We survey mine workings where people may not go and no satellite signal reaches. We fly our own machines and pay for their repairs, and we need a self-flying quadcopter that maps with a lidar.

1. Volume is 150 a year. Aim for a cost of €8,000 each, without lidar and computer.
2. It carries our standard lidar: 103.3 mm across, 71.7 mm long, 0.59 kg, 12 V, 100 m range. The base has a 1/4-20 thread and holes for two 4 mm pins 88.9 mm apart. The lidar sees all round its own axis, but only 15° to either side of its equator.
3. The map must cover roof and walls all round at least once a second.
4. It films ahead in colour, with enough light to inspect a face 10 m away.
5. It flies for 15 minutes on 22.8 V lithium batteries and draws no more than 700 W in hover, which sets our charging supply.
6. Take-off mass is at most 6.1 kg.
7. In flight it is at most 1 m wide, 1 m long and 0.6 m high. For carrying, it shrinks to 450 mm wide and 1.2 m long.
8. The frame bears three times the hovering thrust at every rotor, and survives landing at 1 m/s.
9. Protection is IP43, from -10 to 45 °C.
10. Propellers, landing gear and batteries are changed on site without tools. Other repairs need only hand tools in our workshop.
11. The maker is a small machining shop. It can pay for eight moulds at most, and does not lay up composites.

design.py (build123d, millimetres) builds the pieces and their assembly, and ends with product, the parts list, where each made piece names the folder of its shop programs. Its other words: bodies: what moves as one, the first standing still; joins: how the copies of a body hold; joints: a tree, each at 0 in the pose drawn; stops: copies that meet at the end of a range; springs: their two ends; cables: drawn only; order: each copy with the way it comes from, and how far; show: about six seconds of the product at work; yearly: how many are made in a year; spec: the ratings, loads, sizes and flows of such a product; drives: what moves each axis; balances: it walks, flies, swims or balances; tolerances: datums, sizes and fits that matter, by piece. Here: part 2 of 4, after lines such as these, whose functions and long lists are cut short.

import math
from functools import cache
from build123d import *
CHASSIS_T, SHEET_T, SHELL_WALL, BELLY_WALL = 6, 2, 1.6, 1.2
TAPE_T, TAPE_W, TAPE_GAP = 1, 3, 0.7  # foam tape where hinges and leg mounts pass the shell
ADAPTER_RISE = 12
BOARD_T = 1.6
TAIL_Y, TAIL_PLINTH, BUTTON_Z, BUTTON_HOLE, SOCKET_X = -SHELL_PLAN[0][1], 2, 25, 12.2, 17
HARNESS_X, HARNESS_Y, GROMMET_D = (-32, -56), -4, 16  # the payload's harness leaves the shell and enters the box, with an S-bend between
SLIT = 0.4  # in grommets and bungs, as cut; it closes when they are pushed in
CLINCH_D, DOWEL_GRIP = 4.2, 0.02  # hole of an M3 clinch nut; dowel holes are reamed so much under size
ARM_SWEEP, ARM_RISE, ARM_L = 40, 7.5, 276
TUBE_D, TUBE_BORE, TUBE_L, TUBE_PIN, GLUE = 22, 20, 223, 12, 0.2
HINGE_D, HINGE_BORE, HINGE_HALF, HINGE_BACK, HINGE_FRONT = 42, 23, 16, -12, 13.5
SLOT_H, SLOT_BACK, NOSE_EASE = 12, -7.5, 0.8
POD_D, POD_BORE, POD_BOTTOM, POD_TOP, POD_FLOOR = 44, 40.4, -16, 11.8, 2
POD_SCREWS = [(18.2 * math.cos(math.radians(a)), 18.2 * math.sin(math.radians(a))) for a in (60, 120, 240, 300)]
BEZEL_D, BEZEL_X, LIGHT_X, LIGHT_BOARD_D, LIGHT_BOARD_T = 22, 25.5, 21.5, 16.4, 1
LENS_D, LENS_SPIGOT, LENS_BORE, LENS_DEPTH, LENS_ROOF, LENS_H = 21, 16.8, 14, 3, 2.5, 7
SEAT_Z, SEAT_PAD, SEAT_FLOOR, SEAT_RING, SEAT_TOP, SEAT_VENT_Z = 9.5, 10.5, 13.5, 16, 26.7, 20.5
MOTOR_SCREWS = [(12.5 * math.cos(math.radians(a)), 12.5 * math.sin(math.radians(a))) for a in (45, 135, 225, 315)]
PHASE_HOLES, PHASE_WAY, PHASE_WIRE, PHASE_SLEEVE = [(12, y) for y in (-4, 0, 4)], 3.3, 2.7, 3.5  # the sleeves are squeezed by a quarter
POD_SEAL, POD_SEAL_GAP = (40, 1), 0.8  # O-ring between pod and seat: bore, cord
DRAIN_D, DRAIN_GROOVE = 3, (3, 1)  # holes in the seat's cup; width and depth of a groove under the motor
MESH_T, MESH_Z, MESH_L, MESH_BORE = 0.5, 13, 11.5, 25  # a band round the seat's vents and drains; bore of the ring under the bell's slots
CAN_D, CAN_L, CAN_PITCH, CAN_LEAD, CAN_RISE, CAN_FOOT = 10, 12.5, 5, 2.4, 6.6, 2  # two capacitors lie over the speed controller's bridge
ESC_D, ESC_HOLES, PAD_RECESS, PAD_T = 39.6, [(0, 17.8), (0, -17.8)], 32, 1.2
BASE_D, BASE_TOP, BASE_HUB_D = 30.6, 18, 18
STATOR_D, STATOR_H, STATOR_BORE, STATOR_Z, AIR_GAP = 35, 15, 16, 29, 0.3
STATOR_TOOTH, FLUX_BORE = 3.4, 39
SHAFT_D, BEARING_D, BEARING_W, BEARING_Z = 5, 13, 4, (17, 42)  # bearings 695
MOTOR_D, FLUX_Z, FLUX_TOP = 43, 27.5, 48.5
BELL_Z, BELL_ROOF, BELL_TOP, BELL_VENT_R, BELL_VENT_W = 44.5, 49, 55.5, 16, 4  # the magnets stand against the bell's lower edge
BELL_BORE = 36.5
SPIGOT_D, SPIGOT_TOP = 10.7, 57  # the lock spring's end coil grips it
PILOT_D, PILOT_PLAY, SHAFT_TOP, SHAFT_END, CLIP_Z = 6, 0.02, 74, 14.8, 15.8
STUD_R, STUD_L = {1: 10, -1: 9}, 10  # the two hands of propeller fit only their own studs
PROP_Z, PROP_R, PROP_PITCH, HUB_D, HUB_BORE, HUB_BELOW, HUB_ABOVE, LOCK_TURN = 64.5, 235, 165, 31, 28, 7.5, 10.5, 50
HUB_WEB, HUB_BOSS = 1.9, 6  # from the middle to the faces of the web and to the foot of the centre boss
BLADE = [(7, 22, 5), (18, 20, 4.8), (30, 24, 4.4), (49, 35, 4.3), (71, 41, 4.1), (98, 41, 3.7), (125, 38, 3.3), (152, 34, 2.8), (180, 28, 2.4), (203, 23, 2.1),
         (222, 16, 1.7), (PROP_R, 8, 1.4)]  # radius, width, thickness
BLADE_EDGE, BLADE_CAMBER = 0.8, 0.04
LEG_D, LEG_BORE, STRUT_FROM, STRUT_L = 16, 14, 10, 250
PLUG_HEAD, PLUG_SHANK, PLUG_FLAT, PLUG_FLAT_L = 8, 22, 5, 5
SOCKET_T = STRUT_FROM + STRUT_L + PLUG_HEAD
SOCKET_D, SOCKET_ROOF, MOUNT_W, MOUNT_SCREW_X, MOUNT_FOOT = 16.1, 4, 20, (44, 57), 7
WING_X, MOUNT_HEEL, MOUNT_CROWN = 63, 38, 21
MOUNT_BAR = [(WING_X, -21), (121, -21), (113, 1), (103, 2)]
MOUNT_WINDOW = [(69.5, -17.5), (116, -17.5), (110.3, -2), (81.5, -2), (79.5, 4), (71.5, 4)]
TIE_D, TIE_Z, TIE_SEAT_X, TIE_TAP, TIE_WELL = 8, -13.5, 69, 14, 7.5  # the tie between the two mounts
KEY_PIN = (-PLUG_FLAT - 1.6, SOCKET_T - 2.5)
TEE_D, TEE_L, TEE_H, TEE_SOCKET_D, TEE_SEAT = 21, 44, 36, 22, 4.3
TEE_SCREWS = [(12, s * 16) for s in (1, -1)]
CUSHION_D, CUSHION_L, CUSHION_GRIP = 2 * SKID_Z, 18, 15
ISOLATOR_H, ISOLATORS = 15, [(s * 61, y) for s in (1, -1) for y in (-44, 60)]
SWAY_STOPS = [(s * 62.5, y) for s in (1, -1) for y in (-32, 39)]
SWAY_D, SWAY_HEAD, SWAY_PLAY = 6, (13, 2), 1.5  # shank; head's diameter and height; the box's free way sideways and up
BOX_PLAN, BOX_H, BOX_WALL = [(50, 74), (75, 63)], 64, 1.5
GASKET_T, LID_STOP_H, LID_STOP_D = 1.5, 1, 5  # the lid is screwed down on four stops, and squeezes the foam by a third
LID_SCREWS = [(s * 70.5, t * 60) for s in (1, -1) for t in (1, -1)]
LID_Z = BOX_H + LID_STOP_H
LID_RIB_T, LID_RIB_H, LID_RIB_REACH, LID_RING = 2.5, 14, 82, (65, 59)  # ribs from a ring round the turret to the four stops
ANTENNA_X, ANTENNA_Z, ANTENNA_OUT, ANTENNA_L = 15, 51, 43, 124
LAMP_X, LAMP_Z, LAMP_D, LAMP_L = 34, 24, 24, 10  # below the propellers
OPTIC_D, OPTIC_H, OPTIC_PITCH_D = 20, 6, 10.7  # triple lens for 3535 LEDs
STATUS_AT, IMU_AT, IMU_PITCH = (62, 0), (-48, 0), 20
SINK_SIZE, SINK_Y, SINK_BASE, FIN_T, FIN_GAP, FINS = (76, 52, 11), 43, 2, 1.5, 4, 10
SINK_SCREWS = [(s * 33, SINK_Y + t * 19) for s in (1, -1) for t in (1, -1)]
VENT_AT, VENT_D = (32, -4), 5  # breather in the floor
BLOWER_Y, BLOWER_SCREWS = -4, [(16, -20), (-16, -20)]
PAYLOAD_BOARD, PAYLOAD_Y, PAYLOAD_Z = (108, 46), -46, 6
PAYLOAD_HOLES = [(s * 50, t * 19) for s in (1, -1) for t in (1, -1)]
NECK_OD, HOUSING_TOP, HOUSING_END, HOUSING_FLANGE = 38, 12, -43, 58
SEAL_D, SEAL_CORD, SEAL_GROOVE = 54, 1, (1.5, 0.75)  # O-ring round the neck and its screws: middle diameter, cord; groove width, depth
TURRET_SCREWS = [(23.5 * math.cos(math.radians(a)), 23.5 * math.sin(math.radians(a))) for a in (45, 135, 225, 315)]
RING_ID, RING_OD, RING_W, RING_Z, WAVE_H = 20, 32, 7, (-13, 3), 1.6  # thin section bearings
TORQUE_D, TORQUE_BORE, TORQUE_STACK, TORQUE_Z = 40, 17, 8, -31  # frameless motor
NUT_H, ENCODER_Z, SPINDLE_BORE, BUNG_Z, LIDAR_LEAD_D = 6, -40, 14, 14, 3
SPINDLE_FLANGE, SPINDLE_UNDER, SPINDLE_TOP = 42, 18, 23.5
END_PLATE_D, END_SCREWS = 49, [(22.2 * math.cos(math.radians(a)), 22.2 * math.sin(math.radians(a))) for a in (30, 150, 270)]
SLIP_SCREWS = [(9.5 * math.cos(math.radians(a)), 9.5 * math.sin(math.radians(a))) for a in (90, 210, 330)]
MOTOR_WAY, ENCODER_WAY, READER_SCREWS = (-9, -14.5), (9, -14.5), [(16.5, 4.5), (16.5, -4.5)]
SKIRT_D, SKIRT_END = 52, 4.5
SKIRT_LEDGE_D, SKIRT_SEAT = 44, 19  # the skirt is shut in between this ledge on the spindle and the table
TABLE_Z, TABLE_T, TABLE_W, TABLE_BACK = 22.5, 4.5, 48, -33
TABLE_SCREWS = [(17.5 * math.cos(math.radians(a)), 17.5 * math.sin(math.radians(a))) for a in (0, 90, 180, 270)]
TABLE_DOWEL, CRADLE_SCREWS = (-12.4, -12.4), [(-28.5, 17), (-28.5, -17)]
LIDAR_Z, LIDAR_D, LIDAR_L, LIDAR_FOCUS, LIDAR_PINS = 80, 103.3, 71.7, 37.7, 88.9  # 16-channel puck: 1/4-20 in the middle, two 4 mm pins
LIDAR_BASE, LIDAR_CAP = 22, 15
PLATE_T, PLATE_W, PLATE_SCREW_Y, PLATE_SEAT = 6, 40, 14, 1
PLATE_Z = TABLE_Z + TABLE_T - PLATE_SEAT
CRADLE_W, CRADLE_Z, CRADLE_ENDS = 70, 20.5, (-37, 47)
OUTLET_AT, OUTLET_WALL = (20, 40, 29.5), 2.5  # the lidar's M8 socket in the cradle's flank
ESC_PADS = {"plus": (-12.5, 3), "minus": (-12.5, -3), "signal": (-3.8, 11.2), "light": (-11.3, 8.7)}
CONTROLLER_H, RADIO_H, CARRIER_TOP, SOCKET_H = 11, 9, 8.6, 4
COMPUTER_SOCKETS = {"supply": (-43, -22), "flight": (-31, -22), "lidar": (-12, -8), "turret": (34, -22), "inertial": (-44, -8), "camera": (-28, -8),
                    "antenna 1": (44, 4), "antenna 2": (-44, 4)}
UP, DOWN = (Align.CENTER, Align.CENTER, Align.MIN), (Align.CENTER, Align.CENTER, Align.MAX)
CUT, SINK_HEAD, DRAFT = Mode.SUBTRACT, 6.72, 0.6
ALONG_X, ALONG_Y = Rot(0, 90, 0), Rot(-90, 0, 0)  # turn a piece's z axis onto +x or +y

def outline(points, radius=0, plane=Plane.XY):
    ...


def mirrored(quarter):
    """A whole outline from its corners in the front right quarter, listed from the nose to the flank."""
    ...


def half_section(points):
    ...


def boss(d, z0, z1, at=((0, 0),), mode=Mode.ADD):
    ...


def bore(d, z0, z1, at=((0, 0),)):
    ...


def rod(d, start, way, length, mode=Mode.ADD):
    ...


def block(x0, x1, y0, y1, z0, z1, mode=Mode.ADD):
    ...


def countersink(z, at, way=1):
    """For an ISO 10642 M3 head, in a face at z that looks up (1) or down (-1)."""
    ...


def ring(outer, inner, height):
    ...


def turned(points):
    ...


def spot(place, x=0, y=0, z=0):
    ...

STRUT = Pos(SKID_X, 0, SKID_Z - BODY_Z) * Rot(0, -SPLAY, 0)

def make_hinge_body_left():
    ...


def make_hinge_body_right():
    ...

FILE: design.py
def make_lens():
    with BuildPart() as lens:
        with BuildSketch(Plane.XZ):
            with BuildLine():
                Polyline((0, LENS_H), (0, LENS_ROOF), (LENS_BORE / 2, LENS_ROOF), (LENS_BORE / 2, -LENS_DEPTH), (LENS_SPIGOT / 2, -LENS_DEPTH), (LENS_SPIGOT / 2, 0),
                         (LENS_D / 2, 0), (LENS_D / 2, 1))
                RadiusArc((LENS_D / 2, 1), (LENS_D / 2 - LENS_H + 1, LENS_H), 1 - LENS_H)
                Line((LENS_D / 2 - LENS_H + 1, LENS_H), (0, LENS_H))
            make_face()
        revolve(axis=Axis.Z)
    return lens.part


def make_light_board():
    with BuildPart() as board:
        boss(LIGHT_BOARD_D, 0, LIGHT_BOARD_T)
    return board.part


def make_lamp_board():
    with BuildPart() as board:
        boss(OPTIC_D, 0, LIGHT_BOARD_T)
    return board.part


def make_speed_controller():
    with BuildPart() as board:
        with BuildSketch() as shape:
            Circle(ESC_D / 2)
            with Locations(*POD_SCREWS):
                Circle(3.2, mode=CUT)
            fillet(shape.vertices(), 0.8)
        extrude(amount=BOARD_T)
        bore(2.2, 0, BOARD_T, ESC_HOLES)
        bore(2.15, 0, BOARD_T, [ESC_PADS["plus"], ESC_PADS["minus"]])
        bore(1.75, 0, BOARD_T, PHASE_HOLES)
    return board.part


def make_thermal_pad():
    """Squeezed by a sixth between the speed controller's copper and the motor seat"""
    with BuildPart() as pad:
        with BuildSketch():
            Circle(PAD_RECESS / 2 - 0.5)
            with Locations((PAD_RECESS / 2, 0), (-PAD_RECESS / 2, 0)):  # room for the solder joints
                RectangleRounded(12, 12, 2, mode=CUT)
        extrude(amount=PAD_T)
    return pad.part


# Motors

SEAT_OUTSIDE = [(POD_BORE / 2 - 0.5, SEAT_Z), (POD_BORE / 2 - 0.15, SEAT_Z + 0.35), (POD_BORE / 2 - 0.15, POD_TOP + POD_SEAL_GAP),
                (POD_D / 2, POD_TOP + POD_SEAL_GAP), (POD_D / 2, SEAT_TOP - 0.4), (POD_D / 2 - 0.4, SEAT_TOP)]
SEAT_INSIDE = [(PAD_RECESS / 2, SEAT_Z), (PAD_RECESS / 2, SEAT_PAD), (0, SEAT_PAD), (0, SEAT_FLOOR), (BASE_D / 2 + 0.05, SEAT_FLOOR),
               (BASE_D / 2 + 0.05, SEAT_RING - 0.4), (BASE_D / 2 + 0.45, SEAT_RING), (POD_D / 2 - 1.5, SEAT_RING), (POD_D / 2 - 1.5, SEAT_TOP)]
SEAT_VENTS, SEAT_VENT_D = range(30, 360, 60), 4.5
SEAT_DRAINS, DRAIN_Z, DRAIN_L = (0, 180), SEAT_FLOOR + DRAIN_D / 2 + 0.1, 7.5  # the motor leans toward the second
JOINT_WELL = (5, 1.5)  # over the supply's solder joints
RIM_RELIEF_W, RIM_RELIEF_DEPTH = 22, 0.6  # keeps the rim off the speed controller's live vias


def make_motor_seat():
    with BuildPart() as seat:
        revolve(half_section(SEAT_OUTSIDE + SEAT_INSIDE[::-1]), Axis.Z)
        bore(3.4, SEAT_Z, SEAT_FLOOR, MOTOR_SCREWS)
        countersink(SEAT_PAD, MOTOR_SCREWS, -1)
        bore(2.5, SEAT_Z, SEAT_RING, POD_SCREWS)
        bore(2, SEAT_Z, SEAT_RING, ESC_HOLES)
        bore(PHASE_WAY, SEAT_Z, SEAT_FLOOR, PHASE_HOLES)
        bore(JOINT_WELL[0], SEAT_Z, SEAT_PAD + JOINT_WELL[1], [ESC_PADS["plus"], ESC_PADS["minus"]])
        block(-POD_D / 2, POD_D / 2, -RIM_RELIEF_W / 2, RIM_RELIEF_W / 2, SEAT_Z, SEAT_Z + RIM_RELIEF_DEPTH, CUT)
        with Locations((0, 0, SEAT_VENT_Z)), PolarLocations(POD_D / 2, len(SEAT_VENTS), SEAT_VENTS[0]):
            Cylinder(SEAT_VENT_D / 2, 6, rotation=(0, 90, 0), mode=CUT)
        with Locations((0, 0, DRAIN_Z)), PolarLocations(POD_D / 2, len(SEAT_DRAINS), SEAT_DRAINS[0]):
            Cylinder(DRAIN_D / 2, 2 * DRAIN_L, rotation=(0, 90, 0), mode=CUT)
    return seat.part


BASE_END, BEARING_SEAT = BEARING_Z[1] + BEARING_W, BEARING_D - 0.01
BASE_OUTSIDE = [(BASE_D / 2 - 0.3, SEAT_FLOOR), (BASE_D / 2, SEAT_FLOOR + 0.3), (BASE_D / 2, BASE_TOP), (BASE_HUB_D / 2, BASE_TOP), (BASE_HUB_D / 2, STATOR_Z),
                (STATOR_BORE / 2 - 0.02, STATOR_Z), (STATOR_BORE / 2 - 0.02, BASE_END - 0.3), (STATOR_BORE / 2 - 0.32, BASE_END)]
BASE_INSIDE = [(BEARING_D / 2 + 0.3, SEAT_FLOOR), (BEARING_SEAT / 2, SEAT_FLOOR + 0.3), (BEARING_SEAT / 2, BEARING_Z[0] + BEARING_W),
               (5.5, BEARING_Z[0] + BEARING_W), (5.5, BEARING_Z[1]), (BEARING_SEAT / 2, BEARING_Z[1]), (BEARING_SEAT / 2, BASE_END - 0.3),
               (BEARING_D / 2 + 0.3, BASE_END)]


def make_motor_base():
    """Carries the stator outside and both bearings inside"""
    with BuildPart() as base:
        revolve(half_section(BASE_OUTSIDE + BASE_INSIDE[::-1]), Axis.Z)
        bore(3, SEAT_FLOOR, BASE_TOP, MOTOR_SCREWS)
        bore(PHASE_WAY, SEAT_FLOOR, BASE_TOP, PHASE_HOLES)
        block(-BASE_D, 0, -DRAIN_GROOVE[0] / 2, DRAIN_GROOVE[0] / 2, SEAT_FLOOR, SEAT_FLOOR + DRAIN_GROOVE[1], CUT)
    return base.part


def make_flux_ring():
    with BuildPart() as flux:
        boss(MOTOR_D, FLUX_Z, FLUX_TOP)
        bore(FLUX_BORE, FLUX_Z, FLUX_TOP)
        chamfer(flux.edges().filter_by(GeomType.CIRCLE), 0.3)
    return flux.part


BELL_OUTSIDE = [(FLUX_BORE / 2 - 0.33, BELL_Z), (FLUX_BORE / 2 - 0.03, BELL_Z + 0.3), (FLUX_BORE / 2 - 0.03, FLUX_TOP), (MOTOR_D / 2, FLUX_TOP),
                (MOTOR_D / 2, BELL_TOP - 3), (MOTOR_D / 2 - 3, BELL_TOP), (SPIGOT_D / 2, BELL_TOP), (SPIGOT_D / 2, SPIGOT_TOP - 0.3),
                (SPIGOT_D / 2 - 0.3, SPIGOT_TOP)]
BELL_INSIDE = [(BELL_BORE / 2, BELL_Z), (BELL_BORE / 2, BELL_ROOF), (PILOT_D / 2, BELL_ROOF), (PILOT_D / 2, SPIGOT_TOP)]
STUD_HOLES = [(STUD_R[1], 0), (-STUD_R[1], 0), (0, STUD_R[-1]), (0, -STUD_R[-1])]
BELL_SPOKES, BELL_VENT_ARC = 6, 32


def make_motor_bell():
    """Epoxy putty fills its two empty stud holes. With shaft, flux ring and magnets it is then balanced to G6.3, by more putty under its roof."""
    with BuildPart() as bell:
        revolve(half_section(BELL_OUTSIDE + BELL_INSIDE[::-1]), Axis.Z)
        with BuildSketch(Plane.XY.offset(BELL_Z)):
            with PolarLocations(0, BELL_SPOKES):
                SlotArc(Edge.make_circle(BELL_VENT_R, start_angle=-BELL_VENT_ARC / 2, end_angle=BELL_VENT_ARC / 2), BELL_VENT_W)
        extrude(amount=BELL_TOP - BELL_Z, mode=CUT)
        bore(3, BELL_ROOF, BELL_TOP, STUD_HOLES)
    return bell.part


SHAFT_OUTSIDE = [(SHAFT_D / 2 - 0.3, SHAFT_END), (SHAFT_D / 2, SHAFT_END + 0.3), (SHAFT_D / 2, CLIP_Z), (2.4, CLIP_Z), (2.4, CLIP_Z + 0.7),
                 (SHAFT_D / 2, CLIP_Z + 0.7), (SHAFT_D / 2, BASE_END), (3.7, BASE_END), (3.7, BELL_ROOF),
                 (PILOT_D / 2 + 0.015, BELL_ROOF), (PILOT_D / 2 + 0.015, SPIGOT_TOP - 0.5), ((PILOT_D - PILOT_PLAY) / 2, SPIGOT_TOP),
                 ((PILOT_D - PILOT_PLAY) / 2, SHAFT_TOP - 0.6), (PILOT_D / 2 - 0.6, SHAFT_TOP)]


def make_motor_shaft():
    """Pressed into the bell up to its collar; its ground pilot runs through the propeller's reamed hub"""
    with BuildPart() as shaft:
        revolve(half_section([(0, SHAFT_END), *SHAFT_OUTSIDE, (0, SHAFT_TOP)]), Axis.Z)
    return shaft.part


def blade_station(radius, width, thickness, side):
    """Across a blade from trailing to leading edge: (y, middle height, half thickness). The root runs out level into the hub."""
    slope = min(PROP_PITCH / (2 * math.pi * radius), 0.42 * min(max(radius - 18, 0) / 27, 1))
    camber = BLADE_CAMBER * width * min(max(radius - 18, 0) / 27, 1)
    rows = []
    for share in (1, 0.8, 0.6, 0.4, 0.25, 0.12, 0.04, 0):
        y = (0.42 - share) * width
        fullness = 2.6 * math.sqrt(share) * (1 - share)
        rows.append((side * y, y * slope + camber * (4 * share * (1 - share) - 0.7), (BLADE_EDGE + (thickness - BLADE_EDGE) * fullness) / 2))
    return rows


def blade(side):
    with BuildPart() as part:
        for radius, width, thickness in BLADE:
            rows = blade_station(radius, width, thickness, side)
            back, face = [(y, z + half) for y, z, half in rows], [(y, z - half) for y, z, half in rows]
            with BuildSketch(Plane.YZ.offset(radius)):
                with BuildLine():
                    Spline(*back)
                    Line(back[-1], face[-1])
                    Spline(*face[::-1])
                    Line(face[0], back[0])
                make_face()
        loft()
    return part.part


def stud_angle(side):
    """From the blades' axis: the keyholes lie across it, clear of the blades' pull."""
    return 90 + side * LOCK_TURN / 2


@cache
def propeller(side, reamed=True):
    """18.5 x 6.5 inches. Pushed down on its spring and twisted, it settles under the studs' heads; the drive turns it tighter."""
    draft, web, stud = 0.2, HUB_WEB, STUD_R[side]
    seat, locked = BELL_TOP + STUD_L - PROP_Z, stud_angle(side)
    entry = locked - side * LOCK_TURN
    with BuildPart() as prop:
        revolve(half_section([(0, -HUB_BELOW), (HUB_D / 2 - draft, -HUB_BELOW), (HUB_D / 2, 0), (HUB_D / 2 - draft, HUB_ABOVE - 1), (0, HUB_ABOVE - 1)]), Axis.Z)
        with PolarLocations(0, 2):
            add(blade(side))
        revolve(half_section([(0, -HUB_BELOW), (HUB_BORE / 2 + draft / 2, -HUB_BELOW), (HUB_BORE / 2 - draft / 2, -web), (4.8, -web), (4.6, -HUB_BOSS),
                              (0, -HUB_BOSS)]), Axis.Z, mode=CUT)
        revolve(half_section([(0, HUB_ABOVE), (0, web), (HUB_BORE / 2 - draft / 2, web), (HUB_BORE / 2 + draft / 2, HUB_ABOVE)]), Axis.Z, mode=CUT)
        revolve(half_section([(0, web), (4.8, web), (4.5, HUB_ABOVE), (0, HUB_ABOVE)]), Axis.Z)
        revolve(half_section([(0, -HUB_BOSS), (PILOT_D / 2 + 0.5, -HUB_BOSS), (PILOT_D / 2 - 0.3, 0.8 - HUB_BOSS), (PILOT_D / 2 - 0.45, HUB_ABOVE - 2),
                              (0, HUB_ABOVE - 2)]), Axis.Z, mode=CUT)
        if reamed:
            bore(PILOT_D, -HUB_BOSS, HUB_ABOVE)
        with BuildSketch(Plane.XY.offset(-web)):  # keyholes
            with PolarLocations(0, 2):
                SlotArc(Edge.make_circle(stud, start_angle=min(entry, locked), end_angle=max(entry, locked)), 4.3)
            with PolarLocations(stud, 2, entry):
                Circle(3.7)
        extrude(amount=2 * web, mode=CUT)
        with Locations((0, 0, seat)), PolarLocations(stud, 2, locked):
            Cylinder(3.65, web - seat, align=UP, mode=CUT)
    return prop.part


def make_propeller_ccw():
    return propeller(1)


def make_propeller_cw():
    return propeller(-1)


# Legs

def mount_outline():
    crown = [spot(STRUT, side * MOUNT_CROWN / 2, 0, SOCKET_T + SOCKET_ROOF) for side in (1, -1)]
    foot = CHASSIS_T + MOUNT_FOOT
    with BuildSketch() as shape:
        Polygon(*MOUNT_BAR, *[(p.X, p.Z) for p in crown], (WING_X, foot), (MOUNT_HEEL, foot), (MOUNT_HEEL, CHASSIS_T), (WING_X, CHASSIS_T), align=None)
        fillet([v for v in shape.vertices() if v.Y != CHASSIS_T and v.X > MOUNT_HEEL], 3.5)
        with Locations((WING_X - 2.2, CHASSIS_T - 2.2)):  # relief for the chassis' edge
            Circle(3.2, mode=CUT)
    return shape.sketch


def make_leg_mount():
    """The strut passes the lower bar and is drawn into the socket above it."""
    with BuildPart() as mount:
        with BuildSketch(Plane.XZ):
            add(mount_outline())
            add(outline(MOUNT_WINDOW, 3.2), mode=CUT)
        extrude(amount=MOUNT_W / 2, both=True)
        with Locations(STRUT):
            bore(SOCKET_D, SOCKET_T - 60, SOCKET_T)
            bore(5.5, SOCKET_T, SOCKET_T + 10)
            with Locations(Pos(KEY_PIN[0], 0, KEY_PIN[1]) * ALONG_Y):
                Cylinder((3 - DOWEL_GRIP) / 2, MOUNT_W, mode=CUT)
        bore(4.5, CHASSIS_T, CHASSIS_T + MOUNT_FOOT + 5, [(x, 0) for x in MOUNT_SCREW_X])
        rod(4.5, (WING_X, 0, TIE_Z), (1, 0, 0), 10, CUT)
        rod(TIE_WELL, (TIE_SEAT_X, 0, TIE_Z), (1, 0, 0), 60, CUT)  # the tie's screw and its driver go through the outer wall
    return mount.part


TIE_OUTSIDE = [(TIE_D / 2 - 0.3, -WING_X), (TIE_D / 2, 0.3 - WING_X), (TIE_D / 2, WING_X - 0.3), (TIE_D / 2 - 0.3, WING_X)]


def make_leg_tie():
    """Holds the mounts together under the chassis when a landing spreads the legs"""
    with BuildPart() as tie:
        revolve(half_section([(0, -WING_X), *TIE_OUTSIDE, (0, WING_X)]), Axis.Z)
        bore(4, -WING_X, TIE_TAP - WING_X)
        bore(4, WING_X - TIE_TAP, WING_X)
    return tie.part


PLUG_L = PLUG_HEAD + PLUG_SHANK
PLUG_OUTSIDE = [((LEG_BORE - GLUE) / 2 - 0.5, -PLUG_L), ((LEG_BORE - GLUE) / 2, 0.5 - PLUG_L), ((LEG_BORE - GLUE) / 2, -PLUG_HEAD), (LEG_D / 2, -PLUG_HEAD),
                (LEG_D / 2, -0.6), (LEG_D / 2 - 0.6, 0)]
PLUG_HOLLOW, PLUG_THREAD_L = 11, 10


def make_strut_plug():
    """Either of its flats meets the socket's dowel and sets the skid straight"""
    with BuildPart() as plug:
        revolve(half_section([(0, -PLUG_L), *PLUG_OUTSIDE, (0, 0)]), Axis.Z)
        bore(PLUG_HOLLOW, -PLUG_L, -PLUG_THREAD_L)
        bore(5, -PLUG_THREAD_L, 0)
        for side in (1, -1):
            block(side * LEG_D, side * PLUG_FLAT, -LEG_D, LEG_D, -PLUG_FLAT_L, 0, CUT)
    return plug.part


def make_skid_tee():
    """The strut is bonded in a closed socket; two screws shut the slit barrel on the skid."""
    with BuildPart() as tee:
        rod(TEE_D, (0, -TEE_L / 2, 0), (0, 1, 0), TEE_L)
        boss(TEE_SOCKET_D, 2, TEE_H)
        chamfer(tee.edges().group_by(Axis.Z)[-1], 1)
        extrude(outline([(-TEE_L / 2 + 1, 5), (TEE_L / 2 - 1, 5), (8, TEE_H - 2), (-8, TEE_H - 2)], plane=Plane.YZ), 2.5, both=True)
        with BuildSketch():
            with Locations(*[(x - 2, y) for x, y in TEE_SCREWS]):
                SlotCenterToCenter(4, 9)
        extrude(amount=TEE_SEAT + 3, both=True)
        block(0, TEE_L, -TEE_L, TEE_L, -0.5, 0.5, CUT)
        rod(LEG_D, (0, -TEE_L, 0), (0, 1, 0), 2 * TEE_L, CUT)
        bore(LEG_D + GLUE, STRUT_FROM, TEE_H)
        bore(3.4, -TEE_D, TEE_D, TEE_SCREWS)
        bore(6, TEE_SEAT, TEE_D, TEE_SCREWS)
        with BuildSketch(Plane.XY.offset(-TEE_SEAT)):
            with Locations(*TEE_SCREWS):
                RegularPolygon(2.85, 6, major_radius=False, rotation=30)
        extrude(amount=-10, mode=CUT)
    return tee.part


def make_cushion():
    """The skid's end lies at z = 0."""
    with BuildPart() as cushion:
        boss(CUSHION_D, -CUSHION_GRIP, CUSHION_L - CUSHION_GRIP)
        fillet(cushion.edges(), 3)
        boss(19, 0, 10)
        fillet(cushion.edges().group_by(Axis.Z)[-1], 1.5)
        bore(LEG_D - 0.8, -CUSHION_GRIP, 0)
        bore(11, 6, 10)
    return cushion.part


# Upper box

def box_outline():
    return outline(mirrored(BOX_PLAN), 3)


def box_room(wall):
    """The inside, which steps round the lid screws' posts."""
    (x0, y0), (x1, y1) = BOX_PLAN
    with BuildSketch() as room:
        add(outline(mirrored([(x0 - 0.3 * wall, y0 - wall), (x1 - wall, y1 - 0.7 * wall)])))
        with Locations(*LID_SCREWS):
            Circle(4.2, mode=CUT)
        with Locations(*[(x + math.copysign(3, x), y + math.copysign(2.5, y)) for x, y in LID_SCREWS]):
            Circle(5, mode=CUT)
        offset(amount=-8.5)
        offset(amount=8.5)
    return room.sketch


PAYLOAD_SCREWS = [(x, y + PAYLOAD_Y) for x, y in PAYLOAD_HOLES]
LAMP_HOLE, JACK_HOLE, LID_TAP = 10.2, 6.5, 10


def make_upper_box():
    depth = BOX_PLAN[0][1]
    with BuildPart() as box:
        extrude(box_outline(), BOX_H, dir=(0, 0, 1))
        extrude(Pos(0, 0, BOX_WALL) * box_room(BOX_WALL), BOX_H, dir=(0, 0, 1), mode=CUT)
        boss(LID_STOP_D, BOX_H, LID_Z, LID_SCREWS)
        bore(3, LID_Z - LID_TAP, LID_Z, LID_SCREWS)
        bore(3.4, 0, BOX_WALL, ISOLATORS + SWAY_STOPS + SINK_SCREWS + BLOWER_SCREWS)
        bore(VENT_D, 0, BOX_WALL, [VENT_AT])
        bore(CLINCH_D, 0, BOX_WALL, PAYLOAD_SCREWS)
        bore(GROMMET_D, 0, BOX_WALL, [(HARNESS_X[1], HARNESS_Y)])
        for side in (1, -1):
            rod(JACK_HOLE, (side * ANTENNA_X, -depth, ANTENNA_Z), (0, 1, 0), 5, CUT)  # RP-SMA jacks
            rod(LAMP_HOLE, (side * LAMP_X, depth, LAMP_Z), (0, -1, 0), 5, CUT)  # lamps, bedded in sealant
    return box.part


SWAY_NECK, SWAY_TAP = ISOLATOR_H + SHEET_T + SWAY_PLAY, 7
SWAY_OUTSIDE = [(SWAY_HEAD[0] / 2, -SWAY_NECK - SWAY_HEAD[1]), (SWAY_HEAD[0] / 2, -SWAY_NECK), (SWAY_D / 2, -SWAY_NECK), (SWAY_D / 2, -0.3), (SWAY_D / 2 - 0.3, 0)]


def make_sway_stop():
    """Hangs from the box through the adapter plate, touching nothing; in a jolt it keeps the box from the propellers"""
    with BuildPart() as stop:
        revolve(half_section([(0, SWAY_OUTSIDE[0][1]), *SWAY_OUTSIDE, (0, 0)]), Axis.Z)
        bore(3, -SWAY_TAP, 0)
    return stop.part


def make_lid_gasket():
    with BuildPart() as gasket:
        extrude(box_outline(), GASKET_T, dir=(0, 0, 1))
        extrude(outline(mirrored([(48, 70), (63, 63), (65, 55), (71, 50)]), 3), GASKET_T, dir=(0, 0, 1), mode=CUT)
        bore(LID_STOP_D, 0, GASKET_T, LID_SCREWS)
    return gasket.part


LID_HOLE = NECK_OD + 0.3
IMU_SCREWS = [(IMU_AT[0], IMU_AT[1] + side * IMU_PITCH / 2) for side in (1, -1)]


def lid_ribs():
    with BuildSketch() as ribs:
        Circle(LID_RING[0] / 2)
        for x, y in LID_SCREWS[:2]:
            SlotOverall(2 * LID_RIB_REACH, LID_RIB_T, rotation=math.degrees(math.atan2(y, x)))
        fillet([v for v in ribs.vertices() if abs(math.hypot(v.X, v.Y) - LID_RING[0] / 2) < 0.01 and abs(v.Y) > 1], 7)
    return ribs.sketch


def make_lid():
    """Ribbed underneath, so that lidar and inertial sensor move as one."""
    with BuildPart() as lid:
        extrude(box_outline(), SHEET_T, dir=(0, 0, 1))
        extrude(lid_ribs(), LID_RIB_H, dir=(0, 0, -1))
        bore(LID_RING[1], -LID_RIB_H, 0)
        bore(LID_HOLE, 0, SHEET_T)
        bore(BUTTON_HOLE, 0, SHEET_T, [STATUS_AT])
        bore(3.4, 0, SHEET_T, LID_SCREWS + TURRET_SCREWS + IMU_SCREWS)
    return lid.part


FIN_X = [(k - (FINS - 1) / 2) * (FIN_T + FIN_GAP) for k in range(FINS)]


def make_heat_sink():
    """Under the floor, outside the sealed room"""
    width, length, height = SINK_SIZE
    with BuildPart() as sink:
        block(-width / 2, width / 2, -length / 2, length / 2, 0, SINK_BASE)
        with Locations(*[(x, 0, SINK_BASE) for x in FIN_X]):
            Box(FIN_T, length, height - SINK_BASE, align=UP)
        bore(3.4, 0, SINK_BASE, [(x, y - SINK_Y) for x, y in SINK_SCREWS])
    return sink.part


def make_payload_board():
    with BuildPart() as board:
        with BuildSketch():
            RectangleRounded(*PAYLOAD_BOARD, 3)
        extrude(amount=BOARD_T)
        bore(3.2, 0, BOARD_T, PAYLOAD_HOLES)
    return board.part


LAMP_FLOOR, LAMP_STEM = LAMP_L - OPTIC_H - LIGHT_BOARD_T, 8
LAMP_WAY, LAMP_SINK = 6, 0.5  # the lead's way is countersunk to clear its solder joints
LAMP_OUTSIDE = [(4.3, -LAMP_STEM), (5, 0.7 - LAMP_STEM), (5, -1.5), (4.3, -1.5), (4.3, 0), (LAMP_D / 2, 0), (LAMP_D / 2, LAMP_L - 0.5), (LAMP_D / 2 - 0.5, LAMP_L)]
LAMP_INSIDE = [(LAMP_WAY / 2, -LAMP_STEM), (LAMP_WAY / 2, LAMP_FLOOR - LAMP_SINK), (LAMP_WAY / 2 + LAMP_SINK, LAMP_FLOOR),
               ((OPTIC_D + GLUE) / 2, LAMP_FLOOR), ((OPTIC_D + GLUE) / 2, LAMP_L)]


def make_lamp_housing():
    """Takes the lamp's heat to the box"""
    with BuildPart() as housing:
        revolve(half_section(LAMP_OUTSIDE + LAMP_INSIDE[::-1]), Axis.Z)
    return housing.part


# Turret

RING_TOP, STACK_TOP = RING_Z[1] + RING_W, TORQUE_Z + TORQUE_STACK
CLIP_GROOVE, CLIP_T, END_TAP = 33.7, 1.2, 5.5
HOUSING_OUTSIDE = [(END_PLATE_D / 2, HOUSING_END), (END_PLATE_D / 2, HOUSING_END + 7), (21.5, HOUSING_END + 7), (21.5, -14), (NECK_OD / 2, -14), (NECK_OD / 2, -5),
                   (HOUSING_FLANGE / 2, -5), (HOUSING_FLANGE / 2, 0),
                   (NECK_OD / 2, 0), (NECK_OD / 2, HOUSING_TOP - 0.5), (NECK_OD / 2 - 0.5, HOUSING_TOP)]
HOUSING_INSIDE = [(TORQUE_D / 2 + 0.35, HOUSING_END), (TORQUE_D / 2 + 0.03, HOUSING_END + 0.5), (TORQUE_D / 2 + 0.03, STACK_TOP), (19, STACK_TOP), (19, -17),
                  (RING_OD / 2 + 0.5, -17), (RING_OD / 2, -16.5),
                  (RING_OD / 2, RING_TOP), (14.5, RING_TOP), (14.5, RING_TOP + 1), (12.2, RING_TOP + 1), (12.2, HOUSING_TOP)]

def make_turret_housing():
    """Bearings and stator sit in bores of one chucking"""
    with BuildPart() as housing:
        revolve(half_section(HOUSING_OUTSIDE + HOUSING_INSIDE[::-1]), Axis.Z)
        bore(CLIP_GROOVE, RING_Z[0] - CLIP_T - 0.1, RING_Z[0])
        add(ring(SEAL_D + SEAL_GROOVE[0], SEAL_D - SEAL_GROOVE[0], SEAL_GROOVE[1]).moved(Pos(0, 0, -SEAL_GROOVE[1])), mode=CUT)
        bore(3, -5, 0, TURRET_SCREWS)
        bore(2.5, HOUSING_END, HOUSING_END + END_TAP, END_SCREWS)
    return housing.part


ROTOR_TOP, THREAD_END = STACK_TOP + 2, RING_Z[0] - NUT_H - 0.5
SPINDLE_OUTSIDE = [(TORQUE_BORE / 2 - 0.4, ENCODER_Z), (TORQUE_BORE / 2 - 0.02, ENCODER_Z + 0.4), (TORQUE_BORE / 2 - 0.02, ROTOR_TOP), (9.3, ROTOR_TOP),
                   (9.3, THREAD_END), (RING_ID / 2, THREAD_END + 0.7), (RING_ID / 2, RING_Z[0] - 1), (9.3, RING_Z[0] - 1),
                   (9.3, RING_Z[0] + 1), (RING_ID / 2 - 0.005, RING_Z[0] + 1), (RING_ID / 2 - 0.005, RING_TOP), (11.5, RING_TOP), (11.5, SPINDLE_UNDER),
                   (SKIRT_LEDGE_D / 2, SPINDLE_UNDER), (SKIRT_LEDGE_D / 2, SKIRT_SEAT), (SPINDLE_FLANGE / 2, SKIRT_SEAT), (SPINDLE_FLANGE / 2, SPINDLE_TOP - 0.4),
                   (SPINDLE_FLANGE / 2 - 0.4, SPINDLE_TOP)]


def make_spindle():
    """Hollow, for the slip ring and the lidar's lead"""
    with BuildPart() as spindle:
        revolve(half_section([(SPINDLE_BORE / 2, ENCODER_Z), *SPINDLE_OUTSIDE, (SPINDLE_BORE / 2, SPINDLE_TOP)]), Axis.Z)
        bore(3, SPINDLE_UNDER, SPINDLE_TOP, TABLE_SCREWS)
        bore(3 - DOWEL_GRIP, SPINDLE_UNDER, SPINDLE_TOP, [TABLE_DOWEL])
    return spindle.part


def make_spindle_bung():
    """Slit, to go round the lidar's lead; it shuts the spindle under a bead of soft sealant"""
    with BuildPart() as bung:
        boss(SPINDLE_BORE + 0.6, 0, SHEET_T)
        bore(LIDAR_LEAD_D, 0, SHEET_T)
        block(0, SPINDLE_BORE, -SLIT / 2, SLIT / 2, 0, SHEET_T, CUT)
    return bung.part


INNER_SPACER = (23, RING_ID + 0.1, RING_Z[1] - RING_Z[0] - RING_W)
OUTER_SPACER = (RING_OD - 0.1, 28.5, INNER_SPACER[2] - WAVE_H)


def spacer(outer, inner, height):
    with BuildPart() as part:
        boss(outer, 0, height)
        bore(inner, 0, height)
        chamfer(part.edges().filter_by(GeomType.CIRCLE), 0.2)
    return part.part


def make_inner_spacer():
    return spacer(*INNER_SPACER)


def make_outer_spacer():
    return spacer(*OUTER_SPACER)


NUT_D, NUT_NOSE, NUT_FLATS, NUT_FLAT_H = 27, 23, 24, 4


def make_spindle_nut():
    """M20 x 1, for a deep 24 mm socket; its nose passes the retaining ring"""
    with BuildPart() as nut:
        revolve(half_section([(RING_ID / 2, 0), (NUT_D / 2, 0), (NUT_D / 2, NUT_FLAT_H), (NUT_NOSE / 2, NUT_FLAT_H), (NUT_NOSE / 2, NUT_H),
                              (RING_ID / 2, NUT_H)]), Axis.Z)
        with BuildSketch():
            RegularPolygon(NUT_FLATS / 2, 6, major_radius=False)
        extrude(amount=NUT_H, mode=Mode.INTERSECT)
    return nut.part


def make_end_plate():
    """Carries the encoder's reader and the slip ring"""
    with BuildPart() as plate:
        boss(END_PLATE_D + 4, 0, SHEET_T)
        bore(12.8, 0, SHEET_T)
        bore(5, 0, SHEET_T, [MOTOR_WAY, ENCODER_WAY])
        for x, y in (MOTOR_WAY, ENCODER_WAY):  # the plugged leads are laid in from the rim
            block(x - 1.5, x + 1.5, y, -END_PLATE_D, 0, SHEET_T, CUT)
        bore(2.9, 0, SHEET_T, END_SCREWS + READER_SCREWS)
        bore(2, 0, SHEET_T, SLIP_SCREWS)
    return plate.part


SLIP_L, SLIP_STUB = 23, 6


def make_slip_ring_driver():
    """Bonded in the spindle; turns the slip ring's rotor by its flat and leaves it free to float"""
    with BuildPart() as driver:
        with BuildSketch():
            Circle((SPINDLE_BORE - GLUE) / 2)
            Circle(2.8, mode=CUT)
            with Locations((3.25, 0)):
                Rectangle(2.1, 5)
            Rectangle(SPINDLE_BORE, LIDAR_LEAD_D + 0.2, align=(Align.MAX, Align.CENTER), mode=CUT)  # lets the lead in from the side
        extrude(amount=4)
    return driver.part


SKIRT_OUTSIDE = [(SKIRT_D / 2, SKIRT_END), (SKIRT_D / 2, TABLE_Z - 0.5), (SKIRT_D / 2 - 0.5, TABLE_Z)]
SKIRT_INSIDE = [(SKIRT_D / 2 - 1.6, SKIRT_END), (SKIRT_D / 2 - 1.6, SKIRT_SEAT), (SPINDLE_FLANGE / 2 + 0.05, SKIRT_SEAT), (SPINDLE_FLANGE / 2 + 0.05, TABLE_Z)]


def make_skirt():
    """Lifts off once the table is unscrewed; the V-ring is then changed over the spindle's flange."""
    with BuildPart() as skirt:
        revolve(half_section(SKIRT_OUTSIDE + SKIRT_INSIDE[::-1]), Axis.Z)
    return skirt.part


TABLE_END, LEAD_SLOT, TABLE_WAY = LIDAR_FOCUS + PLATE_T + 2, (5, 26, 45), 13  # the lead's slot: width, reach, heading; the hole that its socket passes
PLATE_SCREWS = [(LIDAR_FOCUS + PLATE_T / 2, side * PLATE_SCREW_Y) for side in (1, -1)]


def table_outline():
    return outline([(TABLE_BACK, -TABLE_W / 2), (TABLE_END, -TABLE_W / 2), (TABLE_END, TABLE_W / 2), (TABLE_BACK, TABLE_W / 2)], 4)


def lead_slot():
    width, reach, turn = LEAD_SLOT
    with BuildSketch() as slot:
        with Locations(Rot(0, 0, turn)):
            SlotCenterPoint((reach / 2 - 2, 0), (reach, 0), width)
    return slot.sketch


def make_lidar_table():
    """Sits on the spindle's flange and carries the lidar plate in a groove"""
    with BuildPart() as table:
        extrude(table_outline(), TABLE_T, dir=(0, 0, 1))
        bore(SPINDLE_FLANGE + 0.06, 0, SPINDLE_TOP - TABLE_Z)
        block(LIDAR_FOCUS - 0.03, LIDAR_FOCUS + PLATE_T + 0.03, -TABLE_W, TABLE_W, TABLE_T - PLATE_SEAT, TABLE_T, CUT)
        extrude(lead_slot(), TABLE_T, mode=CUT)
        bore(TABLE_WAY, 0, TABLE_T)
        bore(3.4, 0, TABLE_T, TABLE_SCREWS + PLATE_SCREWS)
        countersink(TABLE_T, TABLE_SCREWS)
        bore(3.1, 0, TABLE_T, [TABLE_DOWEL])
        bore(3, 0, TABLE_T, CRADLE_SCREWS)
    return table.part


PLATE_FOOT, PLATE_TAP = PLATE_Z - LIDAR_Z, 9


def plate_outline():
    top = LIDAR_PINS / 2 + 7
    with BuildSketch() as shape:
        Polygon((-PLATE_W / 2, PLATE_FOOT), (PLATE_W / 2, PLATE_FOOT), (PLATE_W / 2, PLATE_FOOT + 14), (7, top), (-7, top), (-PLATE_W / 2, PLATE_FOOT + 14),
                align=None)
        fillet(shape.vertices().group_by(Axis.Y)[-1], 5)
    return shape.sketch


def plate_windows():
    return [outline([(-13, -36), (13, -36), (9.3, -10), (-9.3, -10)], 3.5), outline([(-6.6, 10), (6.6, 10), (3.6, 37), (-3.6, 37)], 3.2)]


def make_lidar_plate():
    """The lidar's axis is z"""
    with BuildPart() as plate:
        extrude(plate_outline(), PLATE_T, dir=(0, 0, 1))
        for window in plate_windows():
            extrude(window, PLATE_T, dir=(0, 0, 1), mode=CUT)
        bore(6.6, 0, PLATE_T)
        bore(4 - DOWEL_GRIP, 0, PLATE_T, [(0, LIDAR_PINS / 2), (0, -LIDAR_PINS / 2)])
        for side in (1, -1):
            rod(3, (side * PLATE_SCREW_Y, PLATE_FOOT, PLATE_T / 2), (0, 1, 0), PLATE_TAP, CUT)
    return plate.part


def make_cradle():
    """Fairs the table in, and guards the lidar's cap with a finger."""
    back, front = CRADLE_ENDS
    clear, rim, (x, y, z) = LIDAR_D / 2 + 0.9, 36, OUTLET_AT
    with BuildPart() as cradle:
        with BuildSketch(Plane.YZ.offset(back)):
            add(outline([(-27, CRADLE_Z), (27, CRADLE_Z), (CRADLE_W / 2 + 1, 29), (CRADLE_W / 2 + 1, rim), (-CRADLE_W / 2 - 1, rim), (-CRADLE_W / 2 - 1, 29)], 3))
        extrude(amount=front - back, dir=(1, 0, 0))
        with BuildSketch(Plane.YZ.offset(back)):
            with Locations((0, LIDAR_Z)):
                SlotArc(Edge.make_circle(clear + 1.8, start_angle=-60, end_angle=-12), 4)
                with PolarLocations(clear + 3, 1, -14):
                    Circle(3.4)
        extrude(amount=7, dir=(1, 0, 0))
        block(TABLE_BACK - 0.3, TABLE_END + 0.3, -TABLE_W / 2 - 0.3, TABLE_W / 2 + 0.3, TABLE_Z, rim + 1, CUT)
        for side in (1, -1):  # the wings are hollow
            extrude(outline([(side * 20, TABLE_Z), (side * 26.3, TABLE_Z), (side * 34.2, 30), (side * 34.2, 33.8), (side * 20, 33.8)],
                            plane=Plane.YZ.offset(back + 8)), front - back - 11, dir=(1, 0, 0), mode=CUT)
        block(x - 10, x + 10, TABLE_W / 2 + 0.3, y, CRADLE_Z, rim)  # the lidar's socket drops into a fork
        block(x - 8, x + 8, TABLE_W / 2, y - OUTLET_WALL, TABLE_Z, rim, CUT)
        rod(8.2, (x, y, z), (0, -1, 0), OUTLET_WALL, CUT)
        block(x - 4.1, x + 4.1, y - OUTLET_WALL, y, z, rim, CUT)
        rod(2 * clear, (back - 1, 0, LIDAR_Z), (1, 0, 0), LIDAR_FOCUS - back + 1, CUT)
        bore(SKIRT_D + 0.6, 0, TABLE_Z + 0.1)
        bore(3.4, 0, TABLE_Z, CRADLE_SCREWS)
        bore(6.4, 0, TABLE_Z, PLATE_SCREWS)
    return cradle.part


# Bought parts

def screw(kind, d, length):
    """ISO 4762 cap, ISO 7380 button, ISO 10642 countersunk, or a pan head tapping screw; the shank points to -z."""
    head, high, key = {"cap": {2: (3.8, 2, 1.5), 2.5: (4.5, 2.5, 2), 3: (5.5, 3, 2.5), 4: (7, 4, 3)},
                       "button": {2.5: (4.7, 1.4, 1.5), 3: (5.7, 1.65, 2), 6.35: (11.1, 3.4, 4)},
                       "countersunk": {3: (6.72, 0, 2)}, "tapping": {2.2: (4.2, 1.8, 1.4)}}[kind][d]
    tip = [(0, -length), (0.2, -length), (d / 2, 0.8 * d - length)] if kind == "tapping" else [(0, -length), (0.38 * d, -length), (d / 2, 0.12 * d - length)]
    with BuildPart() as part:
        with BuildSketch(Plane.XZ):
            with BuildLine():
                if kind == "countersunk":
                    Polyline(*tip, (d / 2, (d - head) / 2), (head / 2, 0), (0, 0), close=True)
                elif kind == "cap":
                    Polyline(*tip, (d / 2, 0), (head / 2, 0), (head / 2, 0.9 * high), (head / 2 - 0.1 * high, high), (0, high), close=True)
                else:
                    Polyline((0.65 * key, high), (0, high), *tip, (d / 2, 0), (head / 2, 0), (head / 2, 0.15 * high))
                    RadiusArc((head / 2, 0.15 * high), (0.65 * key, high), -0.55 * head)
            make_face()
        revolve(axis=Axis.Z)
        with BuildSketch(Plane.XY.offset(high)):
            RegularPolygon(key / 2, 6, major_radius=False)
        extrude(amount=-0.55 * (high or 2.4), mode=CUT)
    return part.part


def hexagon(flats, d, height):
    with BuildPart() as part:
        with BuildSketch():
            RegularPolygon(flats / 2, 6, major_radius=False)
            Circle(d / 2, mode=CUT)
        extrude(amount=height)
    return part.part


def dowel(d, length):
    return turned([(0, 0), (0.4 * d, 0), (d / 2, 0.1 * d), (d / 2, length - 0.1 * d), (0.4 * d, length), (0, length)])


def spring_pin(length):
    """ISO 8752, 2 across."""
    with BuildPart() as pin:
        add(ring(2, 1.2, length))
        block(0, 2, -0.1, 0.1, 0, length, CUT)
    return pin.part


def make_insert():
    return turned([(1.5, 0), (2, 0), (2, -4), (1.5, -4)])


def make_clinch_nut():
    return turned([(1.5, -0.9), (CLINCH_D / 2, -0.9), (CLINCH_D / 2, 0), (3.15, 0), (3.15, 1.5), (1.5, 1.5)])


def o_ring(inner, cord):
    with BuildPart() as seal:
        Torus((inner + cord) / 2, cord / 2)
    return seal.part


def hinge_seal(side):
    """Stuck over a hinge body, from the outer cheek to the link's slot."""
    with BuildPart() as tape:
        rod(HINGE_D + 2 * TAPE_T, (8, 0, 0), (1, 0, 0), TAPE_W)
        with Locations(Rot(0, ARM_RISE, 0)):
            block(0, 20, -30, 30, HINGE_HALF + TAPE_T, 30, CUT)
        add(make_hinge_body_left() if side > 0 else make_hinge_body_right(), mode=CUT)
        block(0, 20, -30, 30, -30, 0.5, CUT)
        block(0, 20, -side * 12, side * 30, -30, SLOT_H / 2 + 0.5, CUT)
        rod(HINGE_BORE + 1, (0, 0, 0), (1, 0, 0), 20, CUT)
    return tape.part


def make_mount_seal():
    """Stuck over a leg mount's foot."""
    with BuildPart() as tape:
        block(50, 50 + TAPE_W, -MOUNT_W / 2 - TAPE_T, MOUNT_W / 2 + TAPE_T, CHASSIS_T, CHASSIS_T + MOUNT_FOOT + TAPE_T)
        block(0, WING_X, -MOUNT_W / 2, MOUNT_W / 2, CHASSIS_T, CHASSIS_T + MOUNT_FOOT, CUT)
    return tape.part


def make_adapter_standoff():
    with BuildPart() as standoff:
        add(hexagon(5.5, 3, ADAPTER_RISE))
        boss(3, -6, ADAPTER_RISE - 6)
    return standoff.part


def shoulder_screw(length):
    """4 across, with an M3 thread."""
    with BuildPart() as stud:
        revolve(half_section([(0, -7), (1.2, -7), (1.5, -6.7), (1.5, -1.5), (1.1, -1.5), (1.1, 0), (2, 0), (2, length), (3.5, length), (3.5, length + 2.7),
                              (3.2, length + 3), (0, length + 3)]), Axis.Z)
        with BuildSketch(Plane.XY.offset(length + 3)):
            RegularPolygon(1, 6, major_radius=False)
        extrude(amount=-1.5, mode=CUT)
    return stud.part


def make_thumb_screw():
    with BuildPart() as knob:
        revolve(half_section([(0, -12), (2, -12), (2.5, -11.5), (2.5, 0), (5.5, 0), (5.5, 3), (9.5, 4), (10, 5), (10, 10.5), (8.5, 12), (0, 12)]), Axis.Z)
        with Locations((0, 0, 8)), PolarLocations(10.5, 12):
            Cylinder(1.2, 10, mode=CUT)
    return knob.part


def make_arm_tube():
    with BuildPart() as tube:
        add(ring(TUBE_D, TUBE_BORE, TUBE_L))
        for z in (TUBE_PIN, TUBE_L - TUBE_PIN):
            rod(2, (0, -TUBE_D, z), (0, 1, 0), 2 * TUBE_D, CUT)
    return tube.part


def make_motor_stator():
    teeth, root = 12, STATOR_BORE / 2 + 2.2
    with BuildPart() as stator:
        with BuildSketch():
            Circle(STATOR_D / 2)
            Circle(STATOR_D / 2 - 1, mode=CUT)
            with PolarLocations(STATOR_D / 2, teeth, 180 / teeth):
                Rectangle(4, 1.8, mode=CUT)
            Circle(root)
            with PolarLocations(13.5, teeth):
                Rectangle(7, STATOR_TOOTH)
            Circle(STATOR_BORE / 2, mode=CUT)
        extrude(amount=STATOR_H)
        for turn in range(teeth):  # one coil on each tooth
            with BuildSketch(Plane.YZ.rotated((0, 0, turn * 360 / teeth)).offset(root + 0.3)):
                with Locations((0, STATOR_H / 2)):
                    SlotOverall(STATOR_H + 6, 5.3, rotation=90)
            extrude(amount=5.6)
    return stator.part


def make_motor_magnets():
    poles, inner = 14, STATOR_D + 2 * AIR_GAP
    with BuildPart() as magnets:
        add(ring(FLUX_BORE - 0.06, inner, STATOR_H + 1))
        with PolarLocations(inner / 2, poles):
            Box(2.4, 1, STATOR_H + 1, align=UP, mode=CUT)
    return magnets.part


def make_shaft_circlip():
    with BuildPart() as clip:
        with BuildSketch():
            with Locations((0, 0.2)):
                Circle(3.3)
            with Locations((0, -3.2)):
                RectangleRounded(4.2, 3, 0.6)
            Circle(2.4, mode=CUT)
            Rectangle(0.8, 6, align=(Align.CENTER, Align.MAX), mode=CUT)
        extrude(amount=0.6)
    return clip.part


def make_wave_washer():
    def crest(radius):
        wave = (WAVE_H - 0.4) / 2
        return Edge.make_spline([(radius * math.cos(a), radius * math.sin(a), wave + wave * math.cos(3 * a)) for a in (math.radians(10 * k) for k in range(36))],
                                periodic=True)

    with BuildPart() as washer:
        extrude(Face.make_surface_from_curves(crest(13.2), crest(15.8)), amount=0.4, dir=(0, 0, 1))
    return washer.part


RACE_D, BALL_D = (RING_ID + RING_OD) / 2, 3


def race(outer, inner):
    with BuildPart() as part:
        with BuildSketch(Plane.XZ) as section:
            with Locations(((outer + inner) / 4, RING_W / 2)):
                Rectangle((outer - inner) / 2, RING_W)
            chamfer(section.vertices(), 0.3)
            with Locations((RACE_D / 2, RING_W / 2)):
                Circle(BALL_D / 2 + 0.06, mode=CUT)
        revolve(axis=Axis.Z)
    return part.part


def make_balls():
    with BuildPart() as balls:
        add(ring(RACE_D + 1, RACE_D - 1, 2.4).moved(Pos(0, 0, RING_W / 2 - 0.6)))
        with Locations((0, 0, RING_W / 2)), PolarLocations(RACE_D / 2, 16):
            Sphere(BALL_D / 2)
    return balls.part


def make_retaining_ring():
    """Two turns of flat wire, without lugs, for the groove of DIN 472."""
    with BuildPart() as clip:
        add(ring(CLIP_GROOVE, 29, CLIP_T))
        block(-1.5, 1.5, 0, 20, 0, CLIP_T / 2, CUT)
    return clip.part


def make_torque_stator():
    with BuildPart() as stator:
        add(ring(TORQUE_D, 25.5, TORQUE_STACK))
        revolve(half_section([(14, -2.6), (15, -3.6), (17.5, -3.6), (18.5, -2.6), (18.5, TORQUE_STACK + 2.6), (17.5, TORQUE_STACK + 3.6), (15, TORQUE_STACK + 3.6),
                              (14, TORQUE_STACK + 2.6)]), Axis.Z)
        with Locations((0, 0, TORQUE_STACK / 2)), PolarLocations(12.75, 12):
            Box(2, 1.2, TORQUE_STACK, mode=CUT)
    return stator.part


def make_torque_rotor():
    with BuildPart() as rotor:
        boss(24.7, -2, TORQUE_STACK + 2)
        bore(TORQUE_BORE, -2, TORQUE_STACK + 2)
        with Locations((0, 0, TORQUE_STACK / 2)), PolarLocations(12.35, 14):
            Box(4, 0.5, TORQUE_STACK + 4, mode=CUT)
    return rotor.part


def make_encoder_ring():
    return turned([(TORQUE_BORE / 2, 0), (14.5, 0), (14.5, 2), (10.5, 2), (10.5, TORQUE_Z - 2 - ENCODER_Z), (TORQUE_BORE / 2, TORQUE_Z - 2 - ENCODER_Z)])


def make_encoder_reader():
    with BuildPart() as reader:
        block(9.5, 18.5, -7, 7, 0, 2.6)
        block(15, 18.5, -7, 7, 0, 4)
        bore(2.5, 0, 4, READER_SCREWS)
    return reader.part


def make_slip_ring_body():
    with BuildPart() as body:
        boss(12.4, 0, SLIP_L)
        boss(25, -2, 0)
        bore(2.6, -2, 0, SLIP_SCREWS)
        bore(5, SLIP_L - 15, SLIP_L)
    return body.part


def make_slip_ring_rotor():
    with BuildPart() as rotor:
        boss(4.95, SLIP_L - 15, SLIP_L + SLIP_STUB)
        block(2, 3, -3, 3, SLIP_L + 0.5, SLIP_L + SLIP_STUB, CUT)
    return rotor.part


def make_v_ring():
    return turned([(11.1, 2.2), (13, 2.2), (14.6, 0), (15.2, 0), (14.2, 2.6), (15.2, 2.6), (15.2, SPINDLE_UNDER - HOUSING_TOP), (11.1, SPINDLE_UNDER - HOUSING_TOP)])


LIDAR_GLAND = (0, LIDAR_D / 2 + 6, 9)


def make_lidar_base():
    with BuildPart() as base:
        boss(LIDAR_D, 0, LIDAR_BASE)
        chamfer(base.edges().group_by(Axis.Z)[0], 1)
        bore(LIDAR_D - 7, 10, LIDAR_BASE)
        boss(12, 10, LIDAR_L - 4)
        rod(9, (0, LIDAR_D / 2 - 2, LIDAR_GLAND[2]), (0, 1, 0), LIDAR_GLAND[1] - LIDAR_D / 2 + 2)
        bore(6.35, 0, 8)
        bore(4.05, 0, 6, [(LIDAR_PINS / 2, 0)])  # a hole and a slot locate the puck
        with BuildSketch(), Locations((-LIDAR_PINS / 2, 0)):
            SlotOverall(5.5, 4.05)
        extrude(amount=6, mode=CUT)
    return base.part


def make_lidar_window():
    with BuildPart() as window:
        boss(LIDAR_D - 1.6, LIDAR_BASE, LIDAR_L - LIDAR_CAP)
        bore(LIDAR_D - 6, LIDAR_BASE, LIDAR_L - LIDAR_CAP)
    return window.part


def make_lidar_cap():
    with BuildPart() as cap:
        boss(LIDAR_D, LIDAR_L - LIDAR_CAP, LIDAR_L)
        fillet(cap.edges().group_by(Axis.Z)[-1], 5)
        bore(LIDAR_D - 7, LIDAR_L - LIDAR_CAP, LIDAR_L - 4)
    return cap.part


def make_lidar_head():
    """Power board, centre frame with the two lens barrels, and signal board."""
    with BuildPart() as head:
        boss(88, 13, 16)
        boss(88, LIDAR_L - 12, LIDAR_L - 10)
        block(-34, 22, -27, 27, 16, LIDAR_L - 12)
        boss(20, 10, 13)
        for side in (1, -1):
            rod(25, (22, side * 13, LIDAR_FOCUS), (1, 0, 0), 14)
        bore(12.05, 0, LIDAR_L)
    return head.part


def make_lidar_socket():
    """M8, IEC 61076-2-104; soldered to the slip ring's lead."""
    return turned([(0, -10), (3, -10), (3, -7), (4, -7), (4, 0), (5.5, 0), (5.5, 2), (4, 2), (4, 8), (3, 8), (3, 3), (0, 3)])


PLUG_ELBOW, PLUG_TAIL = 20, 16


def make_lidar_plug():
    """Angled, on the lidar's lead; its knurled nut screws on the socket."""
    with BuildPart() as plug:
        revolve(half_section([(0, 8), (4, 8), (4, 3), (5, 3), (5, 11), (4.5, 11), (4.5, PLUG_ELBOW + 4.5), (0, PLUG_ELBOW + 4.5)]), Axis.Z)
        rod(7.5, (0, 0, PLUG_ELBOW), (0, -1, 0), PLUG_TAIL)
    return plug.part


OPTIC_AT = [(OPTIC_PITCH_D / 2 * math.cos(math.radians(a)), OPTIC_PITCH_D / 2 * math.sin(math.radians(a))) for a in (90, 210, 330)]


def make_lamp_lens():
    """A collimator over each LED, and three legs that stand on the board."""
    with BuildPart() as optic:
        boss(OPTIC_D, OPTIC_H - 1.2, OPTIC_H)
        with Locations(*OPTIC_AT):
            add(turned([(1.9, 1), (2.4, 1), (4.4, OPTIC_H - 1.2), (0, OPTIC_H - 1.2), (0, 2.8), (1.9, 2.8)]))
        with PolarLocations(8.5, 3, 30):
            Cylinder(0.9, OPTIC_H, align=UP)
    return optic.part


def make_link_capacitor():
    """The feet of its bent leads lie on the board's pads; it is staked with silicone."""
    r = CAN_D / 2
    with BuildPart() as can:
        with Locations(Pos(-CAN_LEAD, 0, CAN_RISE) * Rot(0, -90, 0)):
            add(turned([(0, 0), (r - 0.4, 0), (r, 0.4), (r, 1.5), (r - 0.4, 2), (r, 2.5), (r, CAN_L - 0.5), (r - 0.5, CAN_L), (0, CAN_L)]))
        for y in (CAN_PITCH / 2, -CAN_PITCH / 2):
            rod(0.6, (0, y, CAN_RISE), (-1, 0, 0), CAN_LEAD)
            boss(0.8, 0, CAN_RISE + 0.4, [(0, y)])
            block(-0.4, CAN_FOOT - 0.4, y - 0.4, y + 0.4, 0, 0.6)
    return can.part


def make_computer():
    """Processor module and solid-state drive on a carrier, over a heat spreader."""
    with BuildPart() as computer:
        block(-42, 42, -27, 27, 0, 5)
        block(-36, 36, -24, 24, 5, 7)
        block(-50, 50, -28, 28, 7, CARRIER_TOP)
        block(-37, 2, 2, 24, CARRIER_TOP, 11.5)
        block(15, 35, -6, 16, CARRIER_TOP, 11)
        with Locations(*[(x, y, CARRIER_TOP) for x, y in COMPUTER_SOCKETS.values()]):
            Box(10, 6, SOCKET_H, align=UP)
        bore(3, 0, 7.5, [(x, y - SINK_Y) for x, y in SINK_SCREWS])
    return computer.part


def make_blower_housing():
    with BuildPart() as housing:
        with BuildSketch():
            RectangleRounded(40, 40, 3)
        extrude(amount=-10)
        bore(33, -9, -1)
        block(-15, 15, 0, 20, -9, -1, CUT)
        bore(26, -10, -8)
        boss(6, -4, 0)
        bore(3, -6, 0, [(x, y - BLOWER_Y) for x, y in BLOWER_SCREWS])
    return housing.part


def make_blower_impeller():
    with BuildPart() as impeller:
        boss(15, -8.5, -2)
        boss(31, -2.8, -2)
        with Locations((0, 0, -5.5)), PolarLocations(13, 15):
            Box(4.6, 0.7, 6)
        bore(6, -4, 0)
    return impeller.part


def make_blower_mesh():
    """Folded over the blower's inlet and outlet"""
    with BuildPart() as mesh:
        block(-17, 17, -15, 20, -10 - MESH_T, -10)
        block(-17, 17, 20, 20 + MESH_T, -10 - MESH_T, -0.3)
    return mesh.part


def make_inertial_sensor():
    with BuildPart() as sensor:
        block(-11, 11, -14, 14, -6, 0)
        block(-11, 11, -6.5, 6.5, -11, -6)
        bore(3, -6, 0, [(0, side * IMU_PITCH / 2) for side in (1, -1)])
    return sensor.part


def make_camera():
    with BuildPart() as camera:
        block(-13, 13, -13, 13, -BELLY_WALL - 12, -BELLY_WALL)
        boss(12, -BELLY_WALL, 9)
        bore(8, 8, 9)
    return camera.part


def make_vision_module():
    with BuildPart() as module:
        block(-22, 22, -7, 7, -9, 0)
        boss(10, 0, 3, [(15, 0), (-15, 0)])
    return module.part


def make_push_button():
    return turned([(0, -12), (5, -12), (5, -8), (6, -8), (6, 0), (7, 0), (7, 0.8), (6.3, 1.5), (4.6, 1.5), (4.5, 1.8), (0, 1.8)])


def make_service_socket():
    """USB Type-C."""
    with BuildPart() as socket:
        with BuildSketch():
            RectangleRounded(9, 16, 2)
        extrude(amount=1)
        with BuildSketch():
            RectangleRounded(6, 12, 2)
        extrude(amount=-10)
        with BuildSketch(Plane.XY.offset(1)):
            SlotOverall(8.34, 2.56, rotation=90)
        extrude(amount=-6.2, mode=CUT)
    return socket.part
